Subject: Gearless motors for our sorting stations

We run parcel-sorting halls and repair the machines ourselves. Worn gearboxes are our largest repair bill, so we want gearless brushless motors in two versions, one with a solid shaft and one with a hollow shaft. We need 400 of each a year and can pay about €450 a motor.

Both must give 1.5 N m continuously and 4.4 N m for 2 s, and run at 2,500 rpm from our 48 V drives. They must also turn smoothly at a few rpm. They bolt to bare aluminium plates, 250 x 250 x 6 mm, in dry, dusty halls of up to 40 °C; IP40 is enough. Shafts and leads apart, each motor may be 110 mm across, 62 mm long behind its mounting face and 2 kg. The machines have their own brakes.

The solid version has a NEMA 23 face (38.1 mm pilot, four M4 on a 47.14 mm square) and a plain 8 mm shaft standing out 21.5 mm. It carries 5 kg at the shaft's end, across or along it. Our encoder needs 9 mm of 8 mm shaft at the back and two M3 threads 46 mm apart.

The hollow version has a 72.5 mm pilot, four M4 on a 90 mm circle and a 40 mm shaft standing out 8.5 mm. It carries 10 kg in the same way, and a 32 mm cable bundle passes through it. Our encoder ring has a 37.5 mm hub, 4 mm long; its bracket centres in a 46 mm hole and takes four M3 on a 70 mm circle. Only this version's drive reads a motor temperature, from a 10 kΩ thermistor.

Leads should be at least 250 mm long. Our fitters must be able to change the bearings, which should be standard sizes.

We understand that you turn, mill, grind, mould plastics, press and weld sheet, print and wind in house, and buy in castings, forgings, extrusions, circuit boards, magnets, gears and coatings.

---

**One core for two shafts**

The two versions share torque, speed and supply; faces, shafts and bearings differ. So I first ask whether one electrical core can serve both. The hollow version sets the smallest rotor. Around a 40 mm shaft I need a hub, a steel ring for the flux, magnets and a band to hold them. That builds up as a 42.3 mm ring bore, flats 48 mm across, magnets 2.7 mm thick in the middle, and a band 54 mm across. With a 0.5 mm air gap the stator bore is 55 mm.

With a 26.3 mm stack, 1.5 N m is a shear of 1.5 / (2π × 0.0275² × 0.0263) = 12 kPa at the bore, and the peak is 35 kPa. That is moderate for neodymium magnets.

The solid version could have a slimmer core. With a 30 mm bore and the same shear, its stack would be 26.3 × (55/30)² = 88 mm long, which breaks the 62 mm limit. It would also need its own punching die, moulds and board. I use the 55 mm core in both, so 800 stators a year share their tooling. The stack is 85 mm across. With the case wall I need, a 100 mm stack would make the motor 113 mm across, over the limit.

I put the rotor inside. An outer rotor gives more torque radius, but its coils would sit on a central hub, far from the plate that has to cool them. Here the stack is bonded straight into the case.

Smooth creeping decides 18 teeth and 20 poles. Teeth and magnets then line up 180 times a turn, against 36 for 18 teeth and 12 poles, so each cogging step is small. At 2,500 rpm the field alternates at 10 × 2,500 / 60 = 417 Hz, so I take 0.35 mm electrical steel; 0.5 mm sheet would double the eddy loss. Each stack has 73 sheets, or 58,400 a year for both versions, which pays for a progressive die. The strip comes with bonding varnish and the stack is baked into one block.

Each tooth carries 22 turns of two 0.71 mm wires. Our moulders hold no wall under 0.8 mm, and moulded channels of that thickness would fill about a third of each slot. I line the slots with 0.25 mm polyester film instead, and mould only end plates in glass-filled nylon. A ring board behind the coils joins six groups of three coils into a star.

I estimate 0.17 N m per ampere when warm. The back EMF between two leads at 2,500 rpm then peaks near 0.17 × 262 / 3 × √6 = 36 V, which leaves the 48 V drive some room. Whether it covers the winding's inductance at 4.4 N m and full speed has to be worked out.

**Keeping a 0.5 mm gap**

The rotor runs between two bearings, one in the floor of a cup and one in a cap. The cup's stator bore and front seat are cut in one chucking, and so are the cap's spigot and rear seat. The spigot is 85.06 mm in a bore of 85.08 mm. Each shaft's journals and hub are ground together.

For the solid shaft I take 608 bearings. With 50 N at the shaft's end, 27 mm ahead of the front bearing's middle, and 48 mm between bearings, the front one carries 50 × 75 / 48 = 78 N. The 8 mm section there sees 27 MPa in bending and 44 MPa in torsion at the peak, or 80 MPa combined. Stainless 303 yields at about 210 MPa. The shoulder behind the bearing is drawn sharp and needs a 0.2 mm radius; the notch then about doubles the stress to 160 MPa, against some 240 MPa that 303 endures in fatigue. Shaft and hub are one turned piece. The solid hub weighs about 0.36 kg, which I accept because it saves a joint and the motor stays within 2 kg.

The hollow shaft takes 6808 bearings, 40 x 52 x 7. The common 6008 is 15 mm wide; two would add 16 mm to a 57 mm motor and break the limit. The front 6808 carries 123 N, and the tube sees under 2 MPa; both bearing sizes are rated above 1.3 kN at rest. The front 6808 sits partly inside the pilot, so it doesn't cost its full width in length. This shaft is turned from 304 tube and has a 35.5 mm bore.

A wave washer behind each rear bearing preloads the pair, with an estimated 72 N and 140 N. Both exceed the thrust of 50 N and 100 N, which keeps the front outer ring on its lip. In the solid version it is close: half a shim step leaves 62 N, against 56 N with the rotor's weight. If the test shows less, it needs a stiffer washer. Tolerances would take much of the small washer's travel, so the fitter gauges each motor and chooses a shim of 0.2 to 0.7 mm. A blow presses the washer flat after 0.15 or 0.2 mm, and the rotor then still clears the cap by 4 mm.

The magnets are loaves with flat backs, each bonded on its own flat of a mild steel yoke. A 1.93 mm flange at the yoke's front stops them and keeps most of their field out of the front bearing. A 0.2 mm stainless band closes them in.

**Getting heat and leads out**

At the rating the copper gives 3 × 9.3² × 0.053 × 1.25 = 17 W. With about 16 W from iron and drag, 33 W leaves through the mounting face. The plate has 0.125 m² of surface; at 8 W/m²K it rises 33 K. I expect about 75 °C at the case and 85 °C in the winding. Bare aluminium in still air may give only 6 W/m²K; both are then 11 K hotter, and the winding's 96 °C is still under the 130 °C of its class B film. Bare metal that hot burns a hand within about a second, so each motor carries a hot-surface sign on the side of its cup, and each station where a hand can reach motor or plate needs a guard over them; it must let air through, and the temperature test has to include it.

Heat and mass both call for aluminium. Cup and cap of the solid version weigh about 0.57 kg; in steel they would add 1.1 kg and break the limit. At 400 of each I turn them from 6061 bar, since die-casting tools for four different pieces would have few parts to pay for them, and the fits need turning anyway. The 6.46 mm wall beside the stack has room for the M3 cap screws. All mounting threads are blind, so a long screw can't reach the coils.

The three phase leads leave sideways. In the solid version they pass a 20 mm slot cut through the whole cap. The hollow version can't have that slot: one encoder thread lies on the same line, and its countersink would be 0.3 mm from the slot's edge. Its leads gather in a closed bay and leave through an 8 mm slot at the seam. Silicone closes both ways, takes the leads' pull and keeps dust out. The thermistor pair leaves through a grommet in the hollow cap's back.

**Assembly, and what the fitters will find**

The stack is baked, lined, wound, fitted with its board and varnished, then bonded into the cup. A pin in a groove of the stack turns the leads toward their slot. Yoke, magnets, band and bearings go on the shaft, and the rotor is balanced. It enters the stator on a mandrel, with 0.2 mm film lining the bore, because the magnets would otherwise snatch it sideways. Washer, shim, cap and four screws follow, then the last silicone and the hot-surface sign.

For a bearing change the fitter cuts the silicone as far as a knife reaches, pulls off the cap and draws the rotor out on the same mandrel. The front outer ring is bonded against creep and has to be freed first. In the shortest case only 0.4 to 0.9 mm would separate the bearings from the rotor; no puller claw would fit behind them, and the old inner rings would have to be cut off. So I spend 3 mm of length at each bearing, which costs each motor about 0.08 kg. The gaps are 3.4 to 3.9 mm and take claws up to 3 mm thick. These pull on the outer ring, which does no harm to a bearing that is thrown away. The solid version has only 1 mm of length left, so thicker claws can't be served.

**Check against the brief**

- Torque, speed, smoothness and temperature: to be tested; the figures above are estimates.
- Shaft loads: across the shaft, met by calculation in the hollow version, and in the solid one once its shoulder has the radius; along it, to be tested together with the preload.
- Diameter: met, 98 of 110 mm. Length: met, 61 of 62 mm solid, and 58 mm hollow over the grommet.
- Mass: estimated at 1.76 kg and 1.45 kg against 2 kg, to be weighed.
- Faces, shafts and the solid version's encoder seat: met, with pilots of 38.1 and 72.5 mm, M4 on a 47.14 mm square and a 90 mm circle, shafts of 8 x 21.5 and 40 x 8.5 mm, and M3 46 mm apart. The rear stub has 9.9 mm of full diameter, against 9 mm. The hollow version's encoder seats have the sizes asked for, but stay open until the buyer confirms that the encoder suits two things: its bracket has to be open where the grommet stands, between two of the screws, and its ring has to reach in through the 46 mm hole, as the shaft ends 3.7 mm below the cap's back.
- Cable passage: met, 35.5 mm for 32 mm. Leads: met, 300 mm for 250 mm.
- Thermistor: met in the hollow version, 10 kΩ. The solid version's winding relies on the drive's current limit alone.
- IP40: to be tested. The shafts leave through open gaps, with only the bearing shields behind them.
- Bearing change: to be tested by the fitters with their own puller. The hollow version's thermistor pair is bonded to board and cap; if it tears as the cap comes off, that silicone has to change. The sizes are standard, and the narrowest gap, 0.4 + 3 = 3.4 mm, takes a claw 3 mm thick. A burnt winding costs a stator and its cup, since they are bonded.
- Price: not costed; to be done against €450 before release. The shared core, standard bearings, bar-turned cases and stamped sheets serve it.

**Still open**

These lie outside the model that follows:

- Guard: belongs to the station, and has to be there before a motor within reach runs.
- Bracket and ring of the hollow version's encoder: the buyer's answer holds up that version only.

design.py (build123d, millimetres) builds the pieces and their assembly, and ends with product, the parts list, where each made piece names the folder of its shop programs. Its other words: bodies: what moves as one, the first standing still; joins: how the copies of a body hold; joints: a tree, each at 0 in the pose drawn; flexible: thin and springy; cables: drawn only; order: each copy with the way it comes from, and how far; show: about six seconds of the product at work; stands: false if it is held, hung or bolted down; mounted: what a wall, door or bench holds; yearly: how many are made in a year; spec: the ratings, loads, sizes and flows of such a product; drives: what moves each axis; tools: tool points with their payload; tolerances: datums, sizes and fits that matter, by piece. Part 1 of 2:

FILE: design.py
"""Two gearless brushless motors on one 85 mm core: one with a solid shaft, one with a hollow shaft.

Every piece is built about the motor's axis: z points to the rear, x toward the leads' slot.
"""

from math import asin, cos, degrees, dist, radians, sin, tan
from types import SimpleNamespace

from build123d import *


# Stator stack
STACK_D, STACK_L, STACK_BORE = 85, 26.3, 55
SHEET, SHEETS = 0.35, 73  # gauged to the stack's length within one sheet, then baked under pressure
SHEET_PITCH = (STACK_L - SHEET) / (SHEETS - 1)  # with 0.005 of bonding varnish on each face: 97% of the stack is steel
TEETH, TOOTH_W = 18, 3.8
HALF_PITCH = 180 / TEETH  # a slot lies on x, the first tooth this far round
SHOE_AT, SLOT_BOTTOM = 28.2, 39.4  # back of a tooth's shoe and a slot's bottom, from the axis
SLOT_MOUTH, SLOT_CORNER = 2, 0.2  # the mouth lets the winding needle in
KEY_W, KEY_DEPTH, KEYS, KEY_ANGLE = 2.7, 0.5, 3, 90  # grooves that line the sheets up; the first takes the cup's pin

# Insulators, their heights from the stack's end face
DRAFT = 0.55
PLATE_D, PLATE_BORE, PLATE_T = 82, 55.2, 0.9  # a ring with a finger on each tooth
GUARD_T, GUARD_W = 0.85, 7  # stands on each finger's tip, and keeps the coil end out of the bore
FENCE_ID, FENCE_OD, FENCE_H = 79.6, 81.6, 3.8  # keeps the coil ends off the case
GATE_FLATS, FENCE_FLATS = 81.2, 79.4  # across two flats on the rim, which keep the gates' remains off the case, and inside the wall there
POST_W, POST_H = 5, 4.8  # the board lies on these
TAB_W, TAB_H, TAB_DRAFT, TABS = 4, 7.8, 3, 3
TAB_ANGLE = 60  # clear of the leads

# Slot liners of polyester film, class B, in place of channels on the insulators, which mould no thinner than 0.8
LINER_T, LINER_PLAY, LINER_BEND = 0.25, 0.05, 0.25
LINER_PROUD = 0.6  # both ends stand in the insulators, and centre them
LINER_L = STACK_L + 2 * LINER_PROUD
LINING = LINER_PLAY + LINER_T  # from the steel to the wire

# Coils: 22 turns of two wires in hand, needle-wound on each tooth in nested layers of 13, 13, 12 and 6 wires; the copper fills 39% of a slot.
# The upper layers step back from the shoe, so the lane for the needle, which is 1.6 wide, is nowhere narrower than the slot's mouth.
# Three neighbours make a group from one length, the middle one wound the other way; the groups run U, V, W, U, V, W
WIRE_D, TURNS, GROUPS = 0.71, 22, 6  # 0.76 over the enamel
COIL_BUILD, COIL_CORNER, COIL_EDGE = 2.75, 0.3, 0.25  # the build of four layers
COIL_EYE_W, COIL_EYE_L = TOOTH_W + 2 * LINING, STACK_L + 2 * PLATE_T
COIL_FROM = SHOE_AT + LINING
COIL_TO = (SLOT_BOTTOM - LINING - (COIL_EYE_W / 2 + COIL_BUILD) * sin(radians(HALF_PITCH))) / cos(radians(HALF_PITCH))
GROUP_ANGLES = [(k + 0.5) * 360 / GROUPS for k in range(GROUPS)]

# Ring board
BOARD_D, BOARD_BORE, BOARD_T = 81.2, 56.5, 1
TAB_NOTCH_W, TAB_NOTCH_AT, ROUTER_R = 4.4, 39.4, 0.5
TAIL_NOTCH_W, TAIL_AT, TAIL_SPREAD = 1.2, 38, 7  # a pair of notches for each group's two ends
TAIL_ANGLES = [middle + side * TAIL_SPREAD for middle in GROUP_ANGLES for side in (-1, 1)]
LEAD_D = 2.1  # 18 AWG, insulated with silicone
LEAD_AT, LEAD_PITCH, LEAD_HOLE = 34.8, 5, 2  # the leads' bared ends are bent down into these holes, and aren't drawn
POTTING_AT, POTTING_L, POTTING_W, POTTING_CORNER = 35.5, 8, 15, 2  # silicone over the leads' joints

# Magnet rotor
OVERHANG = 3.28  # at each end of the stack
ROTOR_L = STACK_L + 2 * OVERHANG
YOKE_BORE, YOKE_FLATS = 42.3, 48  # a flat for each magnet
YOKE_D, YOKE_EDGE = 48.8, 0.7  # as turned, before the flats are milled
YOKE_GROOVE_PITCH = 11  # two glue grooves under the magnets
YOKE_GROOVES = [(ROTOR_L + side * YOKE_GROOVE_PITCH) / 2 for side in (-1, 1)]
POLES, MAGNET_GLUE = 20, 0.05  # the bond line, under and over each magnet
MAGNET_W, MAGNET_L = 7.5, 29  # 0.1 narrower than its flat, and centred on the stack
FLANGE_L = (ROTOR_L - MAGNET_L) / 2  # stops magnets and band, and keeps their field out of the front bearing and the floor
BAND_D, BAND_WALL = 54, 0.2
HUB_D = YOKE_BORE - 0.025  # room for retaining compound
BOND_LIMITS = [-0.004, 0.004]  # on the hub, and on the yoke's bore before its phosphate
COLLAR_D = 44  # the yoke stops against it

# Case, the same on both motors
CASE_D, CAP_L = 98, 15.7
EDGE, LEAD_IN = 0.3, 0.5  # chamfers
BOLTS, BOLT_ANGLE = 4, 45  # both the mounting holes and the cap screws
MOUNT_D, MOUNT_PITCH = 4, 0.7
SINK, DRILL_POINT = 0.2, 140  # a countersink reaches this far beyond its thread
NOTCH_W, NOTCH_DEPTH = 7, 7
SIGN_R, SIGN_T, SIGN_GLUE = 14.5, 0.1, 0.05  # a triangle of film, 25 on each side
SIGN_AT, SIGN_ANGLE = 18, -90  # on the cup's side, clear of the leads
CUP_BORE = STACK_D + 0.08  # room for epoxy
ROOM_D = 82.6  # round the coil ends and the board
STACK_SUNK = 2.5  # the stack's rear face below the cup's rim
GROOVE_W, GROOVE_DEPTH, GROOVES_AT = 2, 0.2, (1, 7.6, 17.6)  # corner relief and two glue grooves, from the shoulder
PIN_D, PIN_L, PIN_EDGE = 4, 8, 0.4  # ISO 2338
PIN_HOLE, PIN_DEPTH, PIN_PLAY = 4.05, 11, 0.05  # the pin clocks the stator to the lead slot within 0.15 degrees
PIN_AT = STACK_D / 2 - KEY_DEPTH + PIN_PLAY + PIN_D / 2  # it stands out of the cup's bore into the stack's groove
SPIGOT_D, SPIGOT_L = CUP_BORE - 0.02, 2  # a push fit, which centres the rear bearing in the stator's bore
CAP_ROOM, BOSS_AT = 6.5, 5  # the cap's floor and the face of its bearing boss, behind the seam
BOARD_TOP = POST_H + BOARD_T - STACK_SUNK  # behind the seam
ENCODER_TAPPED, ENCODER_DRILLED, ENCODER_ANGLE = 4, 4.8, 90  # blind M3 holes in the cap's back for the user's encoder
SCREW_CIRCLE, SCREW_HOLE, SCREW_TAPPED, SCREW_DRILLED = 91.5, 3.4, 7, 9
SCREW_D, SCREW_PITCH, SCREW_L = 3, 0.5, 14
SCREW_HEAD_D, SCREW_HEAD_H, SCREW_KEY = 5.5, 3, 2.5  # ISO 4762
BEARING_W, BEARING_EDGE, SHIELD_SUNK, BALL_PLAY = 7, 0.3, 0.3, 0.02
SEAT_PLAY = 0.02  # G6: the front outer ring is bonded in its seat, the rear one slides
JOURNAL_FIT = 0.005  # k5, which leaves the bearings some of their C3 clearance when warm
CONCENTRIC = 0.025  # the zone for bore, spigot and seats, which are cut in one chucking
SHIM_T = 0.2  # the thinnest, for bearings of full width and no play; up to 0.7 in steps of 0.1, chosen by gauge to give the washer its fitted height

# Solid-shaft motor; z counts from the mounting face
SOLID = SimpleNamespace(
    cup_l=45.3, mouth_d=15,
    pilot_d=38.1, pilot_h=1.5, pilot_edge=0.4, mount_circle=66.67,  # NEMA 23: holes on a 47.14 square
    shaft_d=8, shaft_out=21.5, shaft_edge=0.6,
    bearing_d=22, inner_ring_d=12.1, outer_ring_bore=19.2, ball_d=4, front_bearing=2,  # bearing 608
    seat_limits=(0.007, 0.02), journal_limits=(0.001, 0.007),  # G6 and k5
    mount_tapped=6, mount_drilled=7.5,  # blind: too long a screw meets metal, not the coils
    floor=9, relief_d=19.4, relief=0.5,
    shoulder_d=11.5, collar_at=12.5,  # on both motors a puller's claws, up to 3 thick, fit between each bearing and the rotor
    shaft_end=71.5, rear_mouth_d=15,  # the rear stub takes the user's encoder
    encoder_circle=46, encoder_holes=2,  # for the ears of a kit encoder of the HEDS-5500 pattern
    rear_bearing=50, boss_d=32,
    washer_d=21.5, washer_bore=18, washer_t=0.5, washer_free=1, waves=3,  # narrow, to bear on the outer ring: 72 N of preload, against 50 N of rated thrust
    end_float=0.15,  # a blow that overcomes the preload presses the wave washer flat after this
    slot_w=20, slot_at=37,  # through the whole cap
    potting_to=44.5, potting_top=7.5,  # the silicone that shuts the room at the slot's bottom
    lead_toe=10, joint_d=2.6,  # the outer leads run inward at this angle, each in a sleeve this thick
    slot_corner=3,
)

# Hollow-shaft motor
HOLLOW = SimpleNamespace(
    cup_l=41.3, mouth_d=43,
    pilot_d=72.5, pilot_h=2.5, pilot_edge=0.5, mount_circle=90,
    shaft_d=40, shaft_out=8.5, shaft_edge=0.6, shaft_bore=35.5,
    slot_w=8, slot_depth=4.5,
    lead_toe=18, joint_d=LEAD_D,  # the outer leads run inward at this angle, without a sleeve
    row_pitch=2.3, row_dip=10,  # they pass the slot's middle side by side, with 0.4 of silicone or more to each of its walls
    mount_tapped=6.5, mount_drilled=8.5,
    bearing_d=52, inner_ring_d=43.7, outer_ring_bore=49.4, ball_d=3.2, front_bearing=-1.2,  # bearing 6808
    seat_limits=(0.01, 0.029), journal_limits=(0.002, 0.013),  # G6 and k5
    floor=5, relief_d=49.6, relief=0.3,
    shaft_end=53.3, rear_mouth_d=46,
    register_d=37.5, register_l=4,  # H7, for the bonded hub of the user's encoder ring
    encoder_circle=70, encoder_holes=4,  # for the bracket of its read head, which the rear mouth centres
    rear_bearing=46, boss_d=55,
    washer_d=51.5, washer_bore=46, washer_t=0.6, washer_free=1.9, waves=4,  # 140 N of preload, against 100 N of rated thrust
    end_float=0.2,
    bay_w=13, bay_to=46.5, bay_corner=3.5,  # the leads gather in here
)
for motor in (SOLID, HOLLOW):
    motor.stack_rear = motor.cup_l - STACK_SUNK
    motor.stack_front = motor.stack_rear - STACK_L
    motor.rotor_front = motor.stack_front - OVERHANG
    motor.rotor_rear = motor.rotor_front + ROTOR_L
    motor.magnets_at = motor.rotor_front + FLANGE_L
    motor.board_at = motor.stack_rear + POST_H
    motor.washer_at = motor.rear_bearing + BEARING_W
    motor.washer_h = motor.washer_t + motor.end_float
    motor.shim_at = motor.washer_at + motor.washer_h

# The hollow motor's thermistor, and both motors' lead sleeves
SENSOR_D, SENSOR_L = SLOT_MOUTH, 7  # it fills the lane between two coils
SENSOR_AT, SENSOR_ANGLE = 34, -60
SENSOR_HOLE = 3.5  # its leads' way through the board
SENSOR_LEAD_D = 1.5
BUSH_D, BUSH_BORE, BUSH_HEAD_D, BUSH_HEAD_H = 5.5, 3.1, 8, 1
BUSH_BARB_D, BUSH_BARB_L = 6.7, 1.5  # snaps behind the cap's floor
SENSOR_POTTING_D = 8  # silicone round the leads, between the board and the cap's floor
SLEEVE_L, SLEEVE_WALL = 10, 0.35
JOINT_SLEEVE_L = 12  # from each of the solid motor's joints to just beyond the potting
SIDES = (-1, 0, 1)  # the three leads
LEAD_GAP = 0.05  # between leads that lie together
BUNDLE_R = (LEAD_D + LEAD_GAP) / (2 * cos(radians(30)))  # three leads, from their common middle

SOLID_X, SOLID_Y, SOLID_YAW, SOLID_ROLL = -116, 26.5, 6.5, 14
HOLLOW_ROLL = 5
SOLID.place = Pos(SOLID_X, SOLID_Y, CASE_D / 2) * Rot(Z=SOLID_YAW) * Rot(X=-90) * Rot(Z=SOLID_ROLL)
HOLLOW.place = Pos(0, 0, CASE_D / 2) * Rot(X=-90) * Rot(Z=HOLLOW_ROLL)

# How the loose leads lie, in each motor's own axes: places, each with its heading
SLEEVE_FROM, SLEEVE_SLOPE = (59, 4.5, 44), 42
SLEEVE_PLANE = Plane(SLEEVE_FROM, x_dir=(0, 0, -1), z_dir=(cos(radians(SLEEVE_SLOPE)), sin(radians(SLEEVE_SLOPE)), 0))
HOLLOW_LEADS_END = ((77, 20, 44), (1, 0.7, 0))
SOLID_LEADS_HANG = [((62, 6, 51), (1, 0.9, 0.2)), ((72, 16, 53), (1, 0.9, 0.2))]
SENSOR_LEADS_HANG = {
    "red": [((23, -22, 74), (0.5, 0.6, 0.7)), ((31, -15, 83), (1, 0, 0.5)), ((38.5, -23, 87), (0.1, -1, 0)), ((39.5, -36, 76), (0.1, -0.2, -1)),
            ((49.5, -24, 66), (0.7, 0.7, 0)), ((61, -13.5, 66), (0.8, 0.6, 0)), ((73, -4.5, 66), (0.85, 0.5, 0))],
    "black": [((24.5, -33, 68), (1, -0.3, 0.1)), ((32.5, -33.3, 68), (1, 0.4, 0)), ((37.7, -27.5, 68), (0.4, 1, 0)), ((45, -13.5, 67), (0.7, 0.7, 0)),
              ((61, -5.3, 66), (1, 0.35, 0)), ((74, -1.3, 66), (1, 0.25, 0))],
}

ON_BASE = (Align.CENTER, Align.CENTER, Align.MIN)
FROM_LEFT = (Align.MIN, Align.CENTER)


def polar(r, angle):
    return r * cos(radians(angle)), r * sin(radians(angle))


def chamfered(corners):
    """The points (r, z) of a turned outline; a corner given as (r, z, size) is chamfered."""
    points = []
    for k, (r, z, *size) in enumerate(corners):
        if not size:
            points.append((r, z))
            continue
        for toward in (corners[k - 1], corners[(k + 1) % len(corners)]):
            share = size[0] / dist((r, z), toward[:2])
            points.append((r + (toward[0] - r) * share, z + (toward[1] - z) * share))
    return points


def section(corners):
    """The sketch that is revolved about z."""
    with BuildSketch(Plane.XZ) as sketch:
        Polygon(*chamfered(corners), align=None)
    return sketch.sketch


def ring_section(bore, d, z0, z1, inside=0, outside=0):
    """The section of a ring, with its inside and outside edges chamfered."""
    corners = [(bore / 2, z0, inside), (d / 2, z0, outside), (d / 2, z1, outside), (bore / 2, z1, inside)]
    return section([corner if corner[2] else corner[:2] for corner in corners])


def tapped_hole(d, pitch, tapped, drilled):
    """The room of a countersunk blind thread that runs from z = 0 toward +z."""
    core = (d - pitch) / 2
    point = core / tan(radians(DRILL_POINT / 2))
    with BuildPart() as hole:
        revolve(section([(0, 0), (d / 2 + SINK, 0), (d / 2, SINK), (d / 2, tapped), (core, tapped), (core, drilled), (0, drilled + point)]), Axis.Z)
    return hole.part


# ---------------------------------------------------------------- cases


def cup_front(m):
    """Pilot and mounting face, from the shaft's hole to the rim."""
    return [(m.mouth_d / 2, -m.pilot_h), (m.pilot_d / 2, -m.pilot_h, m.pilot_edge), (m.pilot_d / 2, 0), (CASE_D / 2, 0, EDGE)]


def cup_bore(m):
    """Stator bore, shoulder and floor, from the open end inward."""
    return [(CUP_BORE / 2, m.cup_l, LEAD_IN), (CUP_BORE / 2, m.stack_front), (ROOM_D / 2, m.stack_front), (ROOM_D / 2, m.floor)]


def cup_seat(m):
    """Front bearing seat; its lip touches the outer ring only."""
    seat, lip = (m.bearing_d + SEAT_PLAY) / 2, m.front_bearing - m.relief
    return [(seat, m.floor, LEAD_IN), (seat, m.front_bearing), (m.relief_d / 2, m.front_bearing), (m.relief_d / 2, lip), (m.mouth_d / 2, lip)]


def cup_body(m):
    with BuildPart() as cup:
        revolve(section([*cup_front(m), (CASE_D / 2, m.cup_l, EDGE), *cup_bore(m), *cup_seat(m)]), Axis.Z)
        for z in GROOVES_AT:
            with Locations((0, 0, m.stack_front + z)):
                Cylinder(CUP_BORE / 2 + GROOVE_DEPTH, GROOVE_W, mode=Mode.SUBTRACT)
        thread = tapped_hole(SCREW_D, SCREW_PITCH, SCREW_TAPPED, SCREW_DRILLED)
        with Locations((0, 0, m.cup_l)), PolarLocations(SCREW_CIRCLE / 2, BOLTS, BOLT_ANGLE):
            add(thread, rotation=(180, 0, 0), mode=Mode.SUBTRACT)
        thread = tapped_hole(MOUNT_D, MOUNT_PITCH, m.mount_tapped, m.mount_drilled)
        with PolarLocations(m.mount_circle / 2, BOLTS, BOLT_ANGLE):
            add(thread, mode=Mode.SUBTRACT)
        with Locations((*polar(PIN_AT, KEY_ANGLE), m.cup_l)):
            CounterSinkHole(PIN_HOLE / 2, PIN_HOLE / 2 + EDGE, PIN_DEPTH, 90)
    return cup.part


def make_solid_cup():
    return cup_body(SOLID)


def make_hollow_cup():
    return cup_body(HOLLOW)


def cap_rim(m):
    """Spigot and seam face, which is the cap's z = 0."""
    return [(ROOM_D / 2, -SPIGOT_L), (SPIGOT_D / 2, -SPIGOT_L, EDGE), (SPIGOT_D / 2, 0), (CASE_D / 2, 0, EDGE)]


def cap_seat(m):
    """Pocket for the rear bearing, its shim and its wave washer, which goes flat before the rotor can reach the boss."""
    seat, bottom = (m.bearing_d + SEAT_PLAY) / 2, m.shim_at + SHIM_T - m.cup_l
    return [(seat, BOSS_AT, EDGE), (seat, bottom), (m.rear_mouth_d / 2, bottom)]


def cap_body(m):
    with BuildPart() as cap:
        back = [(CASE_D / 2, CAP_L, EDGE), (m.rear_mouth_d / 2, CAP_L, EDGE)]
        revolve(section([*cap_rim(m), *back, *reversed(cap_seat(m)), (ROOM_D / 2, BOSS_AT)]), Axis.Z)
        with BuildSketch(Plane.XY.offset(BOSS_AT)):
            Circle(ROOM_D / 2)
            Circle(m.boss_d / 2, mode=Mode.SUBTRACT)
        extrude(amount=CAP_ROOM - BOSS_AT, mode=Mode.SUBTRACT)
        with BuildSketch(Plane.XY.offset(CAP_L)):
            with PolarLocations(SCREW_CIRCLE / 2 + NOTCH_W / 2, BOLTS, BOLT_ANGLE):
                SlotCenterToCenter(NOTCH_W, NOTCH_W)
        extrude(amount=-NOTCH_DEPTH, mode=Mode.SUBTRACT)
        with PolarLocations(SCREW_CIRCLE / 2, BOLTS, BOLT_ANGLE):
            Hole(SCREW_HOLE / 2)
        thread = tapped_hole(SCREW_D, SCREW_PITCH, ENCODER_TAPPED, ENCODER_DRILLED)
        with Locations((0, 0, CAP_L)), PolarLocations(m.encoder_circle / 2, m.encoder_holes, ENCODER_ANGLE):
            add(thread, rotation=(180, 0, 0), mode=Mode.SUBTRACT)
    return cap.part


def solid_slot():
    with BuildSketch() as slot, Locations((SOLID.slot_at, 0)):
        RectangleRounded(SOLID.slot_w, SOLID.slot_w, SOLID.slot_corner, align=FROM_LEFT)
    return slot.sketch


def hollow_bay():
    with BuildSketch() as bay, Locations((HOLLOW.bay_to, 0)):
        RectangleRounded(HOLLOW.bay_w, HOLLOW.bay_w, HOLLOW.bay_corner, align=(Align.MAX, Align.CENTER))
    return bay.sketch


def hollow_slot():
    with BuildSketch() as slot, Locations((CASE_D / 2, 0)):
        Rectangle(HOLLOW.slot_w, HOLLOW.slot_w)
    return slot.sketch


def make_solid_cap():
    with BuildPart() as cap:
        add(cap_body(SOLID))
        extrude(solid_slot(), CAP_L, both=True, mode=Mode.SUBTRACT)
    return cap.part


def make_hollow_cap():
    with BuildPart() as cap:
        add(cap_body(HOLLOW))
        extrude(hollow_bay(), CAP_ROOM, both=True, mode=Mode.SUBTRACT)
        extrude(hollow_slot(), HOLLOW.slot_depth, mode=Mode.SUBTRACT)
        with Locations((*polar(SENSOR_AT, SENSOR_ANGLE), CAP_L)):
            CounterSinkHole(BUSH_D / 2, BUSH_D / 2 + SINK, counter_sink_angle=90)
    return cap.part


# ---------------------------------------------------------------- rotors


def journals(m):
    """From where to where the shaft is tight in its bearings; its ends are h6, and let them pass."""
    return [(m.front_bearing, m.front_bearing + BEARING_W), (m.rear_bearing, min(m.rear_bearing + BEARING_W, m.shaft_end - LEAD_IN))]


def solid_shaft_front():
    """From the output end to the collar."""
    m = SOLID
    shoulder = m.front_bearing + BEARING_W
    return [(m.shaft_d / 2, -m.shaft_out, m.shaft_edge), (m.shaft_d / 2, shoulder), (m.shoulder_d / 2, shoulder), (m.shoulder_d / 2, m.collar_at), (COLLAR_D / 2, m.collar_at)]


def solid_shaft_rear():
    """From the collar to the rear end."""
    m = SOLID
    hub = [(COLLAR_D / 2, m.rotor_front), (HUB_D / 2, m.rotor_front), (HUB_D / 2, m.rotor_rear, LEAD_IN)]
    return [*hub, (m.shoulder_d / 2, m.rotor_rear), (m.shoulder_d / 2, m.rear_bearing), (m.shaft_d / 2, m.rear_bearing), (m.shaft_d / 2, m.shaft_end, m.shaft_edge)]


def make_solid_shaft():
    m = SOLID
    with BuildPart() as shaft:
        revolve(section([(0, -m.shaft_out), *solid_shaft_front(), *solid_shaft_rear(), (0, m.shaft_end)]), Axis.Z)
        for low, high in journals(m):
            revolve(ring_section(0, m.shaft_d + JOURNAL_FIT, low, high), Axis.Z)
    return shaft.part


def hollow_shaft_front():
    """From the output end to the collar."""
    m = HOLLOW
    shoulder = m.front_bearing + BEARING_W
    return [(m.shaft_d / 2, -m.shaft_out, m.shaft_edge), (m.shaft_d / 2, shoulder), (HUB_D / 2, shoulder, EDGE), (HUB_D / 2, m.rotor_rear), (COLLAR_D / 2, m.rotor_rear)]


def hollow_shaft_rear():
    """From the collar to the rear end."""
    m = HOLLOW
    return [(COLLAR_D / 2, m.rear_bearing, EDGE), (m.shaft_d / 2, m.rear_bearing), (m.shaft_d / 2, m.shaft_end, LEAD_IN)]


def hollow_shaft_register():
    """From the rear end into the bore; its edges are broken for the hub, and for the cables that pass through."""
    m = HOLLOW
    bottom = m.shaft_end - m.register_l
    return [(m.register_d / 2, m.shaft_end, EDGE), (m.register_d / 2, bottom), (m.shaft_bore / 2, bottom, EDGE)]


def make_hollow_shaft():
    m = HOLLOW
    with BuildPart() as shaft:
        revolve(section([(m.shaft_bore / 2, -m.shaft_out, EDGE), *hollow_shaft_front(), *hollow_shaft_rear(), *hollow_shaft_register()]), Axis.Z)
        for low, high in journals(m):
            revolve(ring_section(m.shaft_d - 2 * EDGE, m.shaft_d + JOURNAL_FIT, low, high), Axis.Z)
    return shaft.part


def yoke_outside():
    """From the flange, whose chamfer leads the rotor into the stator, to the rear end."""
    return [(BAND_D / 2, 0, LEAD_IN), (BAND_D / 2, FLANGE_L), (YOKE_D / 2, FLANGE_L), (YOKE_D / 2, ROTOR_L, YOKE_EDGE)]


def make_rotor_yoke():
    with BuildPart() as yoke:
        revolve(section([(YOKE_BORE / 2, 0, EDGE), *yoke_outside(), (YOKE_BORE / 2, ROTOR_L, EDGE)]), Axis.Z)
        for z in YOKE_GROOVES:
            revolve(ring_section(YOKE_FLATS - 2 * GROOVE_DEPTH, BAND_D, z - GROOVE_W / 2, z + GROOVE_W / 2), Axis.Z, mode=Mode.SUBTRACT)
        with BuildSketch(Plane.XY.offset(FLANGE_L)):
            Circle(BAND_D / 2)
            RegularPolygon(YOKE_FLATS / 2, POLES, major_radius=False, rotation=180 / POLES, mode=Mode.SUBTRACT)
        extrude(amount=ROTOR_L, mode=Mode.SUBTRACT)
    return yoke.part


def make_magnet():
    """A loaf with a flat back, on the flat that faces x; its ends are chamfered for the band."""
    with BuildPart() as magnet:
        revolve(ring_section(YOKE_BORE, BAND_D - 2 * (BAND_WALL + MAGNET_GLUE), 0, MAGNET_L, outside=EDGE).rotate(Axis.Z, 180), Axis.Z)
        with BuildSketch(), Locations((YOKE_FLATS / 2 + MAGNET_GLUE, 0)):
            Rectangle(MAGNET_W, MAGNET_W, align=FROM_LEFT)
        extrude(amount=MAGNET_L, mode=Mode.INTERSECT)
    return magnet.part


def make_rotor_band():
    with BuildPart() as band:
        with BuildSketch():
            Circle(BAND_D / 2)
            Circle(BAND_D / 2 - BAND_WALL, mode=Mode.SUBTRACT)
        extrude(amount=MAGNET_L)
    return band.part


# ---------------------------------------------------------------- stators


def slot_side(inset=0):
    """Half a slot's outline from its mouth to its bottom, inset from the steel: along shoe and tooth."""
    c, s = cos(radians(HALF_PITCH)), sin(radians(HALF_PITCH))
    shoe, flank = SHOE_AT + inset, TOOTH_W / 2 + inset
    root = (SLOT_BOTTOM - inset - flank * s) / c
    return [((shoe - SLOT_MOUTH / 2 * s) / c, SLOT_MOUTH / 2), *((u * c + flank * s, u * s - flank * c) for u in (shoe, root))]


def slot_outline(inset=0):
    side = slot_side(inset)
    return side + [(x, -y) for x, y in reversed(side)]


def slot_opening():
    """A slot with its mouth carried on into the bore."""
    inside = STACK_BORE / 2 - SLOT_MOUTH
    return [(inside, SLOT_MOUTH / 2), *slot_outline(), (inside, -SLOT_MOUTH / 2)]


def make_lamination():
    with BuildSketch() as slot:
        Polygon(*reversed(slot_opening()), align=None)
        fillet(slot.vertices(), SLOT_CORNER)
    with BuildPart() as lamination:
        with BuildSketch():
            Circle(STACK_D / 2)
            Circle(STACK_BORE / 2, mode=Mode.SUBTRACT)
            with PolarLocations(0, TEETH):
                add(slot.sketch, mode=Mode.SUBTRACT)
            with PolarLocations(STACK_D / 2 - KEY_DEPTH, KEYS, KEY_ANGLE):
                RectangleRounded(KEY_W, KEY_W, SLOT_CORNER, align=FROM_LEFT, mode=Mode.SUBTRACT)
        extrude(amount=SHEET)
    return lamination.part


def make_slot_liner():
    """A strip of film, creased four times, in the slot that lies on x."""
    with BuildPart() as liner:
        with BuildSketch():
            for inset, radius, mode in ((LINER_PLAY, LINER_BEND + LINER_T, Mode.ADD), (LINING, LINER_BEND, Mode.SUBTRACT)):
                with BuildSketch(mode=mode) as face:
                    Polygon(*reversed(slot_outline(inset)), align=None)
                    fillet([corner for corner in face.vertices() if abs(corner.Y) > SLOT_MOUTH], radius)
            with Locations((SHOE_AT, 0)):
                Rectangle(SLOT_MOUTH, SLOT_MOUTH, mode=Mode.SUBTRACT)
        extrude(amount=LINER_L)
    return liner.part


def flatted_cone(d, flats, lean, height):
    """Stands on the end plate with its flats toward y, and widens by lean on each side."""
    with BuildPart() as cone:
        revolve(section([(0, PLATE_T), (d / 2, PLATE_T), (d / 2 + lean, height), (0, height)]), Axis.Z)
        with BuildSketch(Plane.YZ):
            Polygon((-flats / 2, PLATE_T), (flats / 2, PLATE_T), (flats / 2 + lean, height), (-flats / 2 - lean, height), align=None)
        extrude(amount=d, both=True, mode=Mode.INTERSECT)
    return cone.part


def fence(height):
    """The drafted ring wall on the end plate; it runs straight past the gates."""
    lean = (height - PLATE_T) * tan(radians(DRAFT))
    with BuildPart() as wall:
        add(flatted_cone(FENCE_OD, GATE_FLATS, -lean, height))
        add(flatted_cone(FENCE_ID, FENCE_FLATS, lean, height), mode=Mode.SUBTRACT)
    return wall.part


def insulator_body(wall):
    """End plate on z = 0, with the guards and the wall that keep the coil ends above it."""
    with BuildSketch() as slot:
        _, shoe, root = map(Vector, slot_side())
        tip = shoe + (shoe - root) / 2  # the teeth's flanks, carried on into the bore
        Polygon((root.X, -root.Y), (root.X, root.Y), (tip.X, tip.Y), (tip.X, -tip.Y), align=None)
        fillet(slot.vertices().group_by(Axis.X)[-1], SLOT_CORNER)
    with BuildPart() as insulator:
        with BuildSketch():
            Circle(PLATE_D / 2)
            Rectangle(STACK_D, GATE_FLATS, mode=Mode.INTERSECT)
            RegularPolygon(PLATE_BORE / 2, TEETH, major_radius=False, mode=Mode.SUBTRACT)
            with PolarLocations(0, TEETH):
                add(slot.sketch, mode=Mode.SUBTRACT)
        extrude(amount=PLATE_T)
        with BuildSketch(Plane.XY.offset(PLATE_T)), PolarLocations(PLATE_BORE / 2, TEETH, HALF_PITCH):
            RectangleRounded(GUARD_T, GUARD_W, SLOT_CORNER, align=FROM_LEFT)
        extrude(amount=FENCE_H - PLATE_T)
        add(wall)
    return insulator.part


def make_front_insulator():
    return insulator_body(fence(FENCE_H))


def make_rear_insulator():
    """Its wall rises in a post at each slot, and in three tabs that locate the board."""
    tall = fence(TAB_H)
    with BuildPart() as wall:
        Cylinder(PLATE_D / 2, FENCE_H, align=ON_BASE)
        with BuildSketch(Plane.XY.offset(FENCE_H)), PolarLocations(FENCE_ID / 2, TEETH):
            Rectangle(POST_W, POST_W)
        extrude(amount=POST_H - FENCE_H)
        with BuildSketch(Plane.XY.offset(POST_H)), PolarLocations(FENCE_ID / 2, TABS, TAB_ANGLE):
            Rectangle(TAB_W, TAB_W)
        extrude(amount=TAB_H - POST_H, taper=TAB_DRAFT)
        add(tall, mode=Mode.INTERSECT)
    return insulator_body(wall.part)


def make_coil():
    """Round the tooth that lies along x, with z = 0 in the middle of the stack; it swells along the needle's lane to its full build."""
    slope = tan(radians(HALF_PITCH))
    at_shoe = COIL_FROM * slope - SLOT_MOUTH / 2 / cos(radians(HALF_PITCH)) - COIL_EYE_W / 2
    full_from = COIL_FROM + (COIL_BUILD - at_shoe) / slope
    with BuildPart() as coil:
        for x, build in ((COIL_FROM, at_shoe), (full_from, COIL_BUILD), (COIL_TO, COIL_BUILD)):
            with BuildSketch(Plane.YZ.offset(x)):
                RectangleRounded(COIL_EYE_W + 2 * build, COIL_EYE_L + 2 * build, COIL_CORNER + build)
        loft(ruled=True)
        with BuildSketch(Plane.YZ.offset(COIL_FROM)):
            RectangleRounded(COIL_EYE_W, COIL_EYE_L, COIL_CORNER)
        extrude(amount=COIL_TO - COIL_FROM, mode=Mode.SUBTRACT)
        fillet([edge for face in coil.faces().filter_by(Axis.X) for edge in face.edges()], COIL_EDGE)
    return coil.part


def board_outline():
    with BuildSketch() as outline:
        Circle(BOARD_D / 2)
        Circle(BOARD_BORE / 2, mode=Mode.SUBTRACT)
        with PolarLocations(TAB_NOTCH_AT, TABS, TAB_ANGLE):
            RectangleRounded(TAB_NOTCH_W, TAB_NOTCH_W, ROUTER_R, align=FROM_LEFT, mode=Mode.SUBTRACT)
        with Locations(*(Rot(Z=angle) * Pos(TAIL_AT - TAIL_NOTCH_W / 2, 0) for angle in TAIL_ANGLES)):
            SlotOverall(TAB_NOTCH_W, TAIL_NOTCH_W, align=FROM_LEFT, mode=Mode.SUBTRACT)
        with Locations(polar(SENSOR_AT, SENSOR_ANGLE)):
            Circle(SENSOR_HOLE / 2, mode=Mode.SUBTRACT)
    return outline.sketch


def make_ring_board():
    with BuildPart() as board:
        extrude(board_outline(), BOARD_T, dir=(0, 0, 1))
        with Locations((LEAD_AT, 0)), GridLocations(0, LEAD_PITCH, 1, 3):
            Hole(LEAD_HOLE / 2)
    return board.part


# ---------------------------------------------------------------- bought parts


def inner_ring(m):
    with BuildPart() as ring:
        revolve(ring_section(m.shaft_d, m.inner_ring_d, 0, BEARING_W, inside=BEARING_EDGE), Axis.Z)
        with Locations((0, 0, BEARING_W / 2)):
            Torus((m.shaft_d + m.bearing_d) / 4, m.ball_d / 2 + BALL_PLAY, mode=Mode.SUBTRACT)
    return ring.part


def outer_ring(m):
    """With the row of balls and both shields, which are sunk below the faces and stiffened by a bead."""
    shield_bore = m.inner_ring_d + SHIELD_SUNK
    bead = (m.outer_ring_bore - shield_bore) / 4
    with BuildPart() as ring:
        revolve(ring_section(m.outer_ring_bore, m.bearing_d, 0, BEARING_W, outside=BEARING_EDGE), Axis.Z)
        revolve(ring_section(shield_bore, m.outer_ring_bore, 2 * SHIELD_SUNK, BEARING_W - 2 * SHIELD_SUNK), Axis.Z)
        revolve(ring_section(shield_bore + bead, m.outer_ring_bore - bead, SHIELD_SUNK, BEARING_W - SHIELD_SUNK), Axis.Z)
        with Locations((0, 0, BEARING_W / 2)):
            Torus((m.shaft_d + m.bearing_d) / 4, m.ball_d / 2)
    return ring.part


def wave_washer(m):
    """At its fitted height."""
    rise = (m.washer_h - m.washer_t) / 2
    with BuildPart() as washer:
        rims = [Edge.make_spline([Vector(*polar(d / 2, a), rise * (1 - cos(radians(m.waves * a)))) for a in range(0, 360, 10)], periodic=True, parameters=list(range(37))) for d in (m.washer_bore, m.washer_d)]
        add(Solid.extrude(Face.make_surface_from_curves(*rims), (0, 0, m.washer_t)))
    return washer.part


def shim(m):
    with BuildPart() as ring:
        revolve(ring_section(m.washer_bore, m.washer_d, 0, SHIM_T), Axis.Z)
    return ring.part


def make_small_inner_ring():
    return inner_ring(SOLID)


def make_small_outer_ring():
    return outer_ring(SOLID)


def make_small_wave_washer():
    return wave_washer(SOLID)


def make_small_shim():
    return shim(SOLID)


def make_large_inner_ring():
    return inner_ring(HOLLOW)


def make_large_outer_ring():
    return outer_ring(HOLLOW)


def make_large_wave_washer():
    return wave_washer(HOLLOW)


def make_large_shim():
    return shim(HOLLOW)


def make_cap_screw():
    with BuildPart() as screw:
        revolve(section([(0, -SCREW_L), (SCREW_D / 2, -SCREW_L, EDGE), (SCREW_D / 2, 0), (SCREW_HEAD_D / 2, 0), (SCREW_HEAD_D / 2, SCREW_HEAD_H, EDGE), (0, SCREW_HEAD_H)]), Axis.Z)
        with BuildSketch(Plane.XY.offset(SCREW_HEAD_H)):
            RegularPolygon(SCREW_KEY / 2, 6, major_radius=False)
        extrude(amount=-SCREW_HEAD_H / 2, mode=Mode.SUBTRACT)
    return screw.part


def make_stator_pin():
    with BuildPart() as pin:
        Cylinder(PIN_D / 2, PIN_L, align=ON_BASE)
        chamfer(pin.edges().filter_by(GeomType.CIRCLE), PIN_EDGE)
    return pin.part


def make_hot_surface_sign():
    """A triangle of film, bent round the cup where it faces x; one corner points to the rear."""
    inside = CASE_D + 2 * SIGN_GLUE
    with BuildPart() as sign:
        revolve(ring_section(inside, inside + 2 * SIGN_T, -2 * SIGN_R, 2 * SIGN_R).rotate(Axis.Z, 180), Axis.Z)
        with BuildSketch(Plane.YZ):
            RegularPolygon(SIGN_R, 3, rotation=90)
        extrude(amount=CASE_D, mode=Mode.INTERSECT)
    return sign.part


def make_thermistor():
    with BuildPart() as bead:
        Cylinder(SENSOR_D / 2, SENSOR_L, align=(Align.CENTER, Align.CENTER, Align.MAX))
        fillet(bead.edges().sort_by(Axis.Z)[0], SENSOR_D / 3)
    return bead.part


def make_lead_bush():
    """Its head lies on the cap's back, at z = 0."""
    floor = CAP_ROOM - CAP_L
    barb = [(BUSH_BORE / 2, floor - BUSH_BARB_L), (BUSH_D / 2 - LEAD_IN, floor - BUSH_BARB_L), (BUSH_BARB_D / 2, floor), (BUSH_D / 2, floor)]
    head = [(BUSH_D / 2, 0), (BUSH_HEAD_D / 2, 0), (BUSH_HEAD_D / 2, BUSH_HEAD_H, LEAD_IN), (BUSH_BORE / 2, BUSH_HEAD_H)]
    with BuildPart() as bush:
        revolve(section([*barb, *head]), Axis.Z)
    return bush.part


def beside(station, distance):
    """A station is a place and a heading; this is the one of a lead that lies so far to the side of the middle one."""
    place, heading = map(Vector, station)
    return place + Vector(-heading.Y, heading.X).normalized() * distance, heading


def lead_way(m, side):
    """A lead's stations from its joint to the case's rim, with z = 0 at the seam: straight along the board, then out through the slot."""
    joint, heading = Vector(LEAD_AT, side * LEAD_PITCH, BOARD_TOP + m.joint_d / 2), Vector(*polar(1, -side * m.lead_toe))
    if m is SOLID:
        return [(joint, heading), (joint + heading * (CASE_D / 2 - LEAD_AT), heading)]
    rim = beside(((CASE_D / 2, 0, m.slot_depth / 2), (1, 0, -tan(radians(m.row_dip)))), side * m.row_pitch)
    return [(joint, heading), (joint + heading * (BOARD_D / 2 - LEAD_AT), heading), rim]


def lead_start(m, side):
    """Where a lead leaves its joint; z points along the lead."""
    joint, heading = lead_way(m, side)[0]
    return Plane(joint, z_dir=heading)


def potting(m, reach, *rooms):
    """Silicone that covers the joints and fills the cap's rooms (a sketch and a height each) out to the radius reach.

    It bonds the leads to the cap and the cup's rim, so that their pull goes to the case and no metal edge touches them.
    """
    inside = FENCE_OD / 2
    with BuildPart() as silicone:
        with BuildSketch(), Locations((POTTING_AT, 0)):
            RectangleRounded(POTTING_L, POTTING_W, POTTING_CORNER)
        extrude(amount=CAP_ROOM)
        for sketch, height in rooms:
            extrude(sketch, height)
        revolve(section([(0, BOARD_TOP), (inside, BOARD_TOP), (inside, 0), (reach, 0), (reach, CAP_L), (0, CAP_L)]).rotate(Axis.Z, 180), Axis.Z, mode=Mode.INTERSECT)
        for side in SIDES:
            stations = lead_way(m, side)
            with BuildLine() as path:
                for (start, leaving), (end, arriving) in zip(stations, stations[1:]):
                    if leaving == arriving:
                        Line(start, end)
                    else:
                        Spline(start, end, tangents=(leaving, arriving))
            with BuildSketch(lead_start(m, side)):
                Circle((m.joint_d + LEAD_GAP) / 2)
            sweep(path=path.wire(), mode=Mode.SUBTRACT)
    return silicone.part


def make_solid_lead_potting():
    return potting(SOLID, SOLID.potting_to, (solid_slot(), SOLID.potting_top))


def make_hollow_lead_potting():
    return potting(HOLLOW, CASE_D / 2 - EDGE, (hollow_bay(), CAP_ROOM), (hollow_slot(), HOLLOW.slot_depth))


def make_sensor_lead_potting():
    """Silicone in the bush and under it, so that a pull on the thermistor's leads goes to the cap; z = 0 is the cap's back."""
    pitch = SENSOR_LEAD_D + LEAD_GAP
    with BuildPart() as silicone:
        with Locations((0, 0, BOARD_TOP - CAP_L)):
            Cylinder(SENSOR_POTTING_D / 2, CAP_ROOM - BOARD_TOP, align=ON_BASE)
            Cylinder(BUSH_BORE / 2, CAP_L - BOARD_TOP, align=ON_BASE)
        add(make_lead_bush(), mode=Mode.SUBTRACT)
        with BuildSketch():
            SlotCenterToCenter(pitch, pitch + LEAD_GAP)
        extrude(amount=-CAP_L, mode=Mode.SUBTRACT)
    return silicone.part


def make_solid_lead_sleeve():
    """Stretched onto one lead and bonded with it into the potting, so that the lead can't kink where it comes out."""
    with BuildPart() as sleeve:
        with BuildSketch():
            Circle(SOLID.joint_d / 2)
            Circle(LEAD_D / 2, mode=Mode.SUBTRACT)
        extrude(amount=JOINT_SLEEVE_L)
    return sleeve.part


def make_hollow_lead_sleeve():
    """Shrunk onto the three leads in a bundle."""
    with BuildPart() as sleeve:
        with BuildSketch():
            for reach, mode in ((LEAD_D / 2 + SLEEVE_WALL, Mode.ADD), (LEAD_D / 2, Mode.SUBTRACT)):
                with BuildSketch(mode=mode):
                    RegularPolygon(BUNDLE_R, 3)
                    offset(amount=reach)
        extrude(amount=SLEEVE_L)
    return sleeve.part


# ---------------------------------------------------------------- assembly

MOTORS = (SOLID, HOLLOW)


def at(m, z, angle=0):
    """A place on a motor's axis."""
    return m.place * Pos(0, 0, z) * Rot(Z=angle)

if __name__ == "__main__":
    lamination, coil, magnet, screw = make_lamination(), make_coil(), make_magnet(), make_cap_screw()
    liner, front_insulator, rear_insulator, board = make_slot_liner(), make_front_insulator(), make_rear_insulator(), make_ring_board()
    yoke, band, pin, sign = make_rotor_yoke(), make_rotor_band(), make_stator_pin(), make_hot_surface_sign()
    small_inner, small_outer = make_small_inner_ring(), make_small_outer_ring()
    large_inner, large_outer = make_large_inner_ring(), make_large_outer_ring()
    assembly = Compound(children=[
        at(SOLID, 0) * make_solid_cup(),  # Solid cup-1
        at(SOLID, SOLID.cup_l) * make_solid_cap(),  # Solid cap-1
        at(SOLID, 0) * make_solid_shaft(),  # Solid shaft-1
        at(HOLLOW, 0) * make_hollow_cup(),  # Hollow cup-1
        at(HOLLOW, HOLLOW.cup_l) * make_hollow_cap(),  # Hollow cap-1
        at(HOLLOW, 0) * make_hollow_shaft(),  # Hollow shaft-1
        *[at(m, m.cup_l - PIN_DEPTH, KEY_ANGLE) * Pos(PIN_AT, 0) * pin for m in MOTORS],  # Stator pin
        *[at(m, m.stack_front + k * SHEET_PITCH) * lamination for m in MOTORS for k in range(SHEETS)],  # Lamination
        *[at(m, m.stack_front - LINER_PROUD, 2 * k * HALF_PITCH) * liner for m in MOTORS for k in range(TEETH)],  # Slot liner
        *[at(m, m.stack_front) * Rot(X=180) * front_insulator for m in MOTORS],  # Front insulator
        *[at(m, m.stack_rear) * rear_insulator for m in MOTORS],  # Rear insulator
        *[at(m, m.stack_front + STACK_L / 2, (2 * k + 1) * HALF_PITCH) * coil for m in MOTORS for k in range(TEETH)],  # Coil
        *[at(m, m.board_at) * board for m in MOTORS],  # Ring board
        *[at(m, m.rotor_front) * yoke for m in MOTORS],  # Rotor yoke
        *[at(m, m.magnets_at, k * 360 / POLES) * magnet for m in MOTORS for k in range(0, POLES, 2)],  # North magnet
        *[at(m, m.magnets_at, k * 360 / POLES) * magnet for m in MOTORS for k in range(1, POLES, 2)],  # South magnet
        *[at(m, m.magnets_at) * band for m in MOTORS],  # Rotor band
        *[at(SOLID, z) * small_inner for z in (SOLID.front_bearing, SOLID.rear_bearing)],  # Small bearing inner ring
        *[at(SOLID, z) * small_outer for z in (SOLID.front_bearing, SOLID.rear_bearing)],  # Small bearing outer ring
        *[at(HOLLOW, z) * large_inner for z in (HOLLOW.front_bearing, HOLLOW.rear_bearing)],  # Large bearing inner ring
        *[at(HOLLOW, z) * large_outer for z in (HOLLOW.front_bearing, HOLLOW.rear_bearing)],  # Large bearing outer ring
        at(SOLID, SOLID.washer_at) * make_small_wave_washer(),  # Small wave washer-1
        at(HOLLOW, HOLLOW.washer_at) * make_large_wave_washer(),  # Large wave washer-1
        at(SOLID, SOLID.shim_at) * make_small_shim(),  # Small shim-1
        at(HOLLOW, HOLLOW.shim_at) * make_large_shim(),  # Large shim-1
        *[at(m, m.cup_l + CAP_L - NOTCH_DEPTH, BOLT_ANGLE + k * 360 / BOLTS) * Pos(SCREW_CIRCLE / 2, 0) * screw for m in MOTORS for k in range(BOLTS)],  # Cap screw
        at(HOLLOW, HOLLOW.stack_rear, SENSOR_ANGLE) * Pos(SENSOR_AT, 0) * make_thermistor(),  # Thermistor-1
        at(HOLLOW, HOLLOW.cup_l + CAP_L, SENSOR_ANGLE) * Pos(SENSOR_AT, 0) * make_lead_bush(),  # Lead bush-1
        at(SOLID, SOLID.cup_l) * make_solid_lead_potting(),  # Solid lead potting-1
        at(HOLLOW, HOLLOW.cup_l) * make_hollow_lead_potting(),  # Hollow lead potting-1
        at(HOLLOW, HOLLOW.cup_l + CAP_L, SENSOR_ANGLE) * Pos(SENSOR_AT, 0) * make_sensor_lead_potting(),  # Sensor lead potting-1
        *[at(SOLID, SOLID.cup_l) * lead_start(SOLID, side).location * make_solid_lead_sleeve() for side in SIDES],  # Solid lead sleeve
        HOLLOW.place * SLEEVE_PLANE.location * make_hollow_lead_sleeve(),  # Hollow lead sleeve-1
        *[at(m, SIGN_AT, SIGN_ANGLE) * sign for m in MOTORS],  # Hot surface sign
    ])


def point(m, x, y, z):
    """From a motor's own axes to the product's."""
    return [round(v, 3) for v in (m.place * Pos(x, y, z)).position]


def way(m, x, y, z):
    return [round(v, 5) for v in ((m.place * Pos(x, y, z)).position - m.place.position).normalized()]


def copies(name, n, count):
    """The copies of a piece in motor n (1 solid, 2 hollow), which has count of them."""
    return [f"{name}-{(n - 1) * count + k + 1}" for k in range(count)]


JOINT_SLEEVES = copies("Solid lead sleeve", 1, len(SIDES))


def magnets(n):
    return copies("North magnet", n, POLES // 2) + copies("South magnet", n, POLES // 2)


def rotor_copies(n, kind, size):
    return [f"{kind} shaft-1", f"Rotor yoke-{n}", f"Rotor band-{n}", *magnets(n), *copies(f"{size} bearing inner ring", 1, 2)]


def on_land(k):
    """Whether sheet k lies against the cup's bore, and not over one of its grooves."""
    return all(abs((k + 0.5) * SHEET_PITCH - z) > GROOVE_W / 2 for z in GROOVES_AT)


def motor_joins(n, kind, size):
    sheets = copies("Lamination", n, SHEETS)
    return [
        *[[a, b, "glue"] for a, b in zip(sheets, sheets[1:])],  # bonding varnish
        *[[sheet, f"{kind} cup-1", "glue"] for k, sheet in enumerate(sheets) if on_land(k)],  # structural epoxy
        [f"Stator pin-{n}", f"{kind} cup-1", "glue"],
        [f"Hot surface sign-{n}", f"{kind} cup-1", "glue"],
        *[[liner, sheets[SHEETS // 2], "glue"] for liner in copies("Slot liner", n, TEETH)],  # liners and insulators are trapped by the coils, then varnished
        [f"Front insulator-{n}", sheets[0], "glue"],
        [f"Rear insulator-{n}", sheets[-1], "glue"],
        [f"Ring board-{n}", f"Rear insulator-{n}", "glue"],  # held on its tabs by twelve soldered coil ends, then varnished
        *[[f"{kind} lead potting-1", piece, "glue"] for piece in (f"Ring board-{n}", f"{kind} cap-1", f"{kind} cup-1")],  # it is an adhesive itself; a knife frees the cap
        *[[coil, f"{end} insulator-{n}", "tie"] for coil in copies("Coil", n, TEETH) for end in ("Front", "Rear")],  # wound on
        [f"Rotor yoke-{n}", f"{kind} shaft-1", "glue"],  # high-strength retaining compound
        *[[magnet, holder, "glue"] for magnet in magnets(n) for holder in (f"Rotor yoke-{n}", f"Rotor band-{n}")],
        *[[ring, f"{kind} shaft-1", "press"] for ring in copies(f"{size} bearing inner ring", 1, 2)],
        [f"{size} bearing outer ring-1", f"{kind} cup-1", "glue"],  # medium-strength compound against creep; the preload keeps the ring on its lip under the rated thrust
    ]


def motor_order(m, n, kind, size):
    rear, front = way(m, 0, 0, 1), way(m, 0, 0, -1)
    first, *sheets = copies("Lamination", n, SHEETS)
    stator = [
        {"put": [first]},
        *[{"put": [sheet], "from": rear, "travel": 10} for sheet in sheets],
        {"put": copies("Slot liner", n, TEETH), "from": rear, "travel": 30},
        {"put": [f"Front insulator-{n}"], "from": front, "travel": 20},
        {"put": [f"Rear insulator-{n}"], "from": rear, "travel": 20},
        {"put": copies("Coil", n, TEETH), "in_place": "wound"},
        *([{"put": ["Thermistor-1"], "from": rear, "travel": 20}] if m is HOLLOW else []),
        {"put": [f"Ring board-{n}"], "from": rear, "travel": 10},  # coil ends and leads are soldered in, then the stator is vacuum-varnished
    ]
    rotor = [
        {"put": [f"{kind} shaft-1"]},
        {"put": [f"Rotor yoke-{n}"], "from": rear if m is SOLID else front, "travel": 60},
        {"put": copies("North magnet", n, POLES // 2), "from": rear, "travel": 60},  # each along its flat, up to the flange
        {"put": copies("South magnet", n, POLES // 2), "from": rear, "travel": 60},
        {"put": [f"Rotor band-{n}"], "from": rear, "travel": 60},
        {"put": [f"{size} bearing inner ring-1", f"{size} bearing outer ring-1"], "from": front, "travel": 35},
        {"put": [f"{size} bearing inner ring-2", f"{size} bearing outer ring-2"], "from": rear, "travel": 25},  # then balanced, with putty behind the magnets
    ]
    return [
        {"put": [f"{kind} cup-1"], **({"from": [0, 0, 1], "travel": 100} if m is HOLLOW else {})},
        {"put": [f"Stator pin-{n}"], "from": rear, "travel": 20},
        {"group": f"{kind} stator", "steps": stator},
        {"put": [f"@{kind} stator"], "from": rear, "travel": 40},
        {"group": f"{kind} rotor", "steps": rotor},
        # The rotor rides in on a mandrel that comes through the cup's mouth from a plate on its pilot: over the solid shaft's end,
        # or through the hollow shaft's bore. Polyester film 0.2 thick lines the stator meanwhile, and is then drawn out.
        {"put": [f"@{kind} rotor"], "from": rear, "travel": 75},
        {"put": [f"{size} wave washer-1"], "from": rear, "travel": 20},
        {"put": [f"{size} shim-1"], "from": rear, "travel": 20},  # chosen from the pocket's depth and the rear outer ring's height over the rim, under the preload
        {"put": [f"{kind} cap-1"], "from": rear, "travel": 30},
        {"put": copies("Cap screw", n, BOLTS), "from": rear, "travel": 20},  # to 1 N m, with medium-strength thread locker
        *([{"put": JOINT_SLEEVES, "in_place": "threaded"}] if m is SOLID else []),  # wetted with the adhesive, and slid along the leads
        {"put": [f"{kind} lead potting-1"], "in_place": "poured"},  # a paste: laid on the joints just before the cap, and topped up through the slot
        *([{"put": ["Lead bush-1"], "from": rear, "travel": 15}, {"put": ["Hollow lead sleeve-1"], "in_place": "threaded"}] if m is HOLLOW else []),
        *([{"put": ["Sensor lead potting-1"], "in_place": "poured"}] if m is HOLLOW else []),  # laid round the leads just before the cap, and topped up through the bush
        {"put": [f"Hot surface sign-{n}"], "from": way(m, *polar(1, SIGN_ANGLE), 0), "travel": 20},
    ]


def cable(m, d, finish, *stations):
    """Each station is a place and a heading in the motor's own axes."""
    return {"d": d, "finish": finish, "through": [["cases", point(m, *place), way(m, *heading)] for place, heading in stations]}


def winding_ends(m):
    """Each group's wire crosses twice from coil to coil at the front, and both its ends rise into the board's notches."""
    flank = degrees(asin((COIL_EYE_W / 2 + COIL_BUILD) / TAIL_AT))
    wires = []
    for middle in GROUP_ANGLES:
        for side in (-1, 1):
            inner, outer, notch = (middle + side * angle for angle in (flank, 2 * HALF_PITCH - flank, TAIL_SPREAD))
            across, inward = (*polar(1, middle + side * (HALF_PITCH + 90)), 0), (*polar(1, outer - side * 90), 0)
            front, rear = m.stack_front - PLATE_T - WIRE_D / 2, m.stack_rear + PLATE_T + WIRE_D / 2
            wires.append(cable(m, WIRE_D, "copper", ((*polar(TAIL_AT, inner), front), across), ((*polar(TAIL_AT, outer), front), across)))
            wires.append(cable(m, WIRE_D, "copper", ((*polar(TAIL_AT, outer), rear), inward), *(((*polar(TAIL_AT, notch), m.board_at + z), (0, 0, 1)) for z in (0, BOARD_T))))
    return wires


def from_joint(m, side):
    """A lead's stations inside the case."""
    return [(place + Vector(0, 0, m.cup_l), heading) for place, heading in lead_way(m, side)]


def solid_leads():
    """Straight out through their sleeves, the potting and the slot, then hanging."""
    m = SOLID
    return [cable(m, LEAD_D, f"{colour} plastic", *from_joint(m, side), *(beside(station, side * (LEAD_D + LEAD_GAP)) for station in SOLID_LEADS_HANG))
            for side, colour in zip(SIDES, ("black", "white", "red"))]


def hollow_leads():
    """Side by side through the potted slot, then bundled in the sleeve."""
    m, leads = HOLLOW, []
    for side, colour in zip(SIDES, ("yellow", "black", "red")):
        bundle = [(SLEEVE_PLANE.from_local_coords((*polar(BUNDLE_R, side * 120), along)), SLEEVE_PLANE.z_dir) for along in (0, SLEEVE_L)]
        leads.append(cable(m, LEAD_D, f"{colour} plastic", *from_joint(m, side), *bundle, beside(HOLLOW_LEADS_END, side * (LEAD_D + LEAD_GAP))))
    return leads


def sensor_leads():
    """From the bead through the board and the bush in the cap's back."""
    m, leads = HOLLOW, []
    for side, colour in ((-1, "red"), (1, "black")):
        place = polar(SENSOR_AT + side * (SENSOR_LEAD_D + LEAD_GAP) / 2, SENSOR_ANGLE)
        inside = [((*place, z), (0, 0, 1)) for z in (m.stack_rear, m.cup_l + CAP_L + BUSH_HEAD_H)]
        leads.append(cable(m, SENSOR_LEAD_D, f"{colour} plastic", *inside, *SENSOR_LEADS_HANG[colour]))
    return leads


def washer(m):
    name = f"wave washer {m.washer_bore} x {m.washer_d} x {m.washer_t}, {m.waves} waves, free height {m.washer_free}"
    return {"bought": name, "material": "spring steel", "finish": "blackened steel", "flexible": True}


def shim_piece(m):
    return {"bought": f"bearing shim {m.washer_bore} x {m.washer_d} x {SHIM_T}", "material": "spring steel", "finish": "steel"}


def fit(d, z, size, **more):
    """A round face on a piece's axis, with its limits."""
    return {"at": [round(d / 2, 4), 0, round(z, 2)], "size": size, **more}


def seat_fit(m, z):
    return fit(m.bearing_d + SEAT_PLAY, z, [round(limit - SEAT_PLAY, 3) for limit in m.seat_limits], position=CONCENTRIC, ra=0.8)


def motor_tolerances(m, kind):
    """The fits that centre the rotor in the stator, and that hold the bearings."""
    journal = [round(limit - JOURNAL_FIT, 3) for limit in m.journal_limits]
    lands = [fit(CUP_BORE, m.stack_front + z + GROOVE_W, "JS7", position=CONCENTRIC) for z in GROOVES_AT]
    return {
        f"{kind} cup": {"features": [*lands, seat_fit(m, m.front_bearing + BEARING_W / 2)]},
        f"{kind} cap": {"features": [fit(SPIGOT_D, -SPIGOT_L / 2, "js7", position=CONCENTRIC), seat_fit(m, m.rear_bearing + BEARING_W / 2 - m.cup_l)]},
        f"{kind} shaft": {"features": [*(fit(m.shaft_d + JOURNAL_FIT, (low + high) / 2, journal) for low, high in journals(m)), fit(HUB_D, m.rotor_front + ROTOR_L / 2, BOND_LIMITS)]},
    }


# The ratings hold on a bare 250 x 250 x 6 aluminium plate in still air, or a frame as good, which takes 33 W from the face: 17 W from
# the copper (0.053 ohm a phase when cold), 12 W from the iron and 4 W of drag. In a room at 40 C the case then reaches 75 C,
# the winding 85 C, and 90 C after a peak.
RATED, PEAK, RPM = 1.5, 4.4, 2500  # N m, and turns a minute
VOLTS, PEAK_AMPS = 48, 28  # 0.17 N m an ampere when warm, 0.16 at the peak
SOLID_PAYLOAD, HOLLOW_PAYLOAD = 5, 10  # kg on the shaft's end, across or along it
ALUMINIUM = {"material": "aluminium 6061-T6", "finish": "aluminium"}
MAGNET = {"material": "neodymium", "finish": "nickel", "grams": 4.3}
POTTING = {"material": "silicone", "finish": "black rubber"}

product = {
    "name": "Direct-drive motors, 85 mm frame, with solid and with hollow shaft",
    "yearly": 400,
    "pieces": {
        "Solid cup": {"folder": "solid_cup", **ALUMINIUM},
        "Solid cap": {"folder": "solid_cap", **ALUMINIUM},
        "Solid shaft": {"folder": "solid_shaft", "material": "stainless steel 303", "finish": "stainless steel"},
        "Hollow cup": {"folder": "hollow_cup", **ALUMINIUM},
        "Hollow cap": {"folder": "hollow_cap", **ALUMINIUM},
        "Hollow shaft": {"folder": "hollow_shaft", "material": "stainless steel 304", "finish": "stainless steel"},
        "Lamination": {"folder": "lamination", "material": "electrical steel M270-35A", "finish": "steel"},
        "Slot liner": {"bought": f"polyester slot insulation film {LINER_T} mm, class B", "material": "PET", "finish": "white plastic", "grams": 0.33},  # only the film is bought: the inserting machine cuts and creases it
        "Front insulator": {"folder": "front_insulator", "material": "PA6-GF30 V0", "finish": "light grey plastic"},
        "Rear insulator": {"folder": "rear_insulator", "material": "PA6-GF30 V0", "finish": "light grey plastic"},
        "Coil": {"bought": f"enamelled copper winding wire {WIRE_D} mm, class 180, {TURNS} turns of two in hand", "material": "copper", "finish": "copper", "grams": 11.4},  # only the wire is bought: it is wound on the tooth, and drawn as one block
        "Ring board": {"folder": "ring_board", "material": "FR4", "finish": "green plastic"},
        "Rotor yoke": {"folder": "rotor_yoke", "material": "mild steel S235", "finish": "steel"},
        "North magnet": {"bought": "loaf magnet NdFeB N42SH, nickel plated, north outside", **MAGNET},
        "South magnet": {"bought": "loaf magnet NdFeB N42SH, nickel plated, south outside", **MAGNET},
        "Rotor band": {"folder": "rotor_band", "material": "stainless steel 304", "finish": "stainless steel"},
        "Small bearing inner ring": {"bought": "BEARING 608"},  # 608-2Z/C3; each outer ring is drawn with its balls and shields
        "Small bearing outer ring": {"bought": "BEARING 608"},
        "Large bearing inner ring": {"bought": "ball bearing 6808-2Z/C3 40 x 52 x 7", "material": "bearing steel 100Cr6", "finish": "steel", "grams": 12},
        "Large bearing outer ring": {"bought": "ball bearing 6808-2Z/C3 40 x 52 x 7", "material": "bearing steel 100Cr6", "finish": "steel", "grams": 21},
        "Small wave washer": {**washer(SOLID), "grams": 0.4},
        "Large wave washer": {**washer(HOLLOW), "grams": 2},
        "Small shim": {**shim_piece(SOLID), "grams": 0.2},
        "Large shim": {**shim_piece(HOLLOW), "grams": 0.7},
        "Cap screw": {"bought": f"ISO4762 M{SCREW_D}x{SCREW_L}", "finish": "blackened steel"},
        "Stator pin": {"bought": f"ISO2338 {PIN_D}x{PIN_L}"},
        "Thermistor": {"bought": "NTC thermistor bead 10 kOhm with two leads", "material": "epoxy", "finish": "black plastic", "grams": 0.2},
        "Lead bush": {"bought": f"rubber snap-in grommet for a {BUSH_D} hole in a {CAP_L - CAP_ROOM:.1f} wall, bore {BUSH_BORE}", "material": "rubber EPDM", "finish": "black rubber", "grams": 0.3},
        "Solid lead potting": {"bought": "neutral-cure RTV silicone adhesive, 0.9 ml", **POTTING, "grams": 1},
        "Hollow lead potting": {"bought": "neutral-cure RTV silicone adhesive, 0.8 ml", **POTTING, "grams": 0.9},
        "Sensor lead potting": {"bought": "neutral-cure RTV silicone adhesive, 0.15 ml", **POTTING, "grams": 0.2},
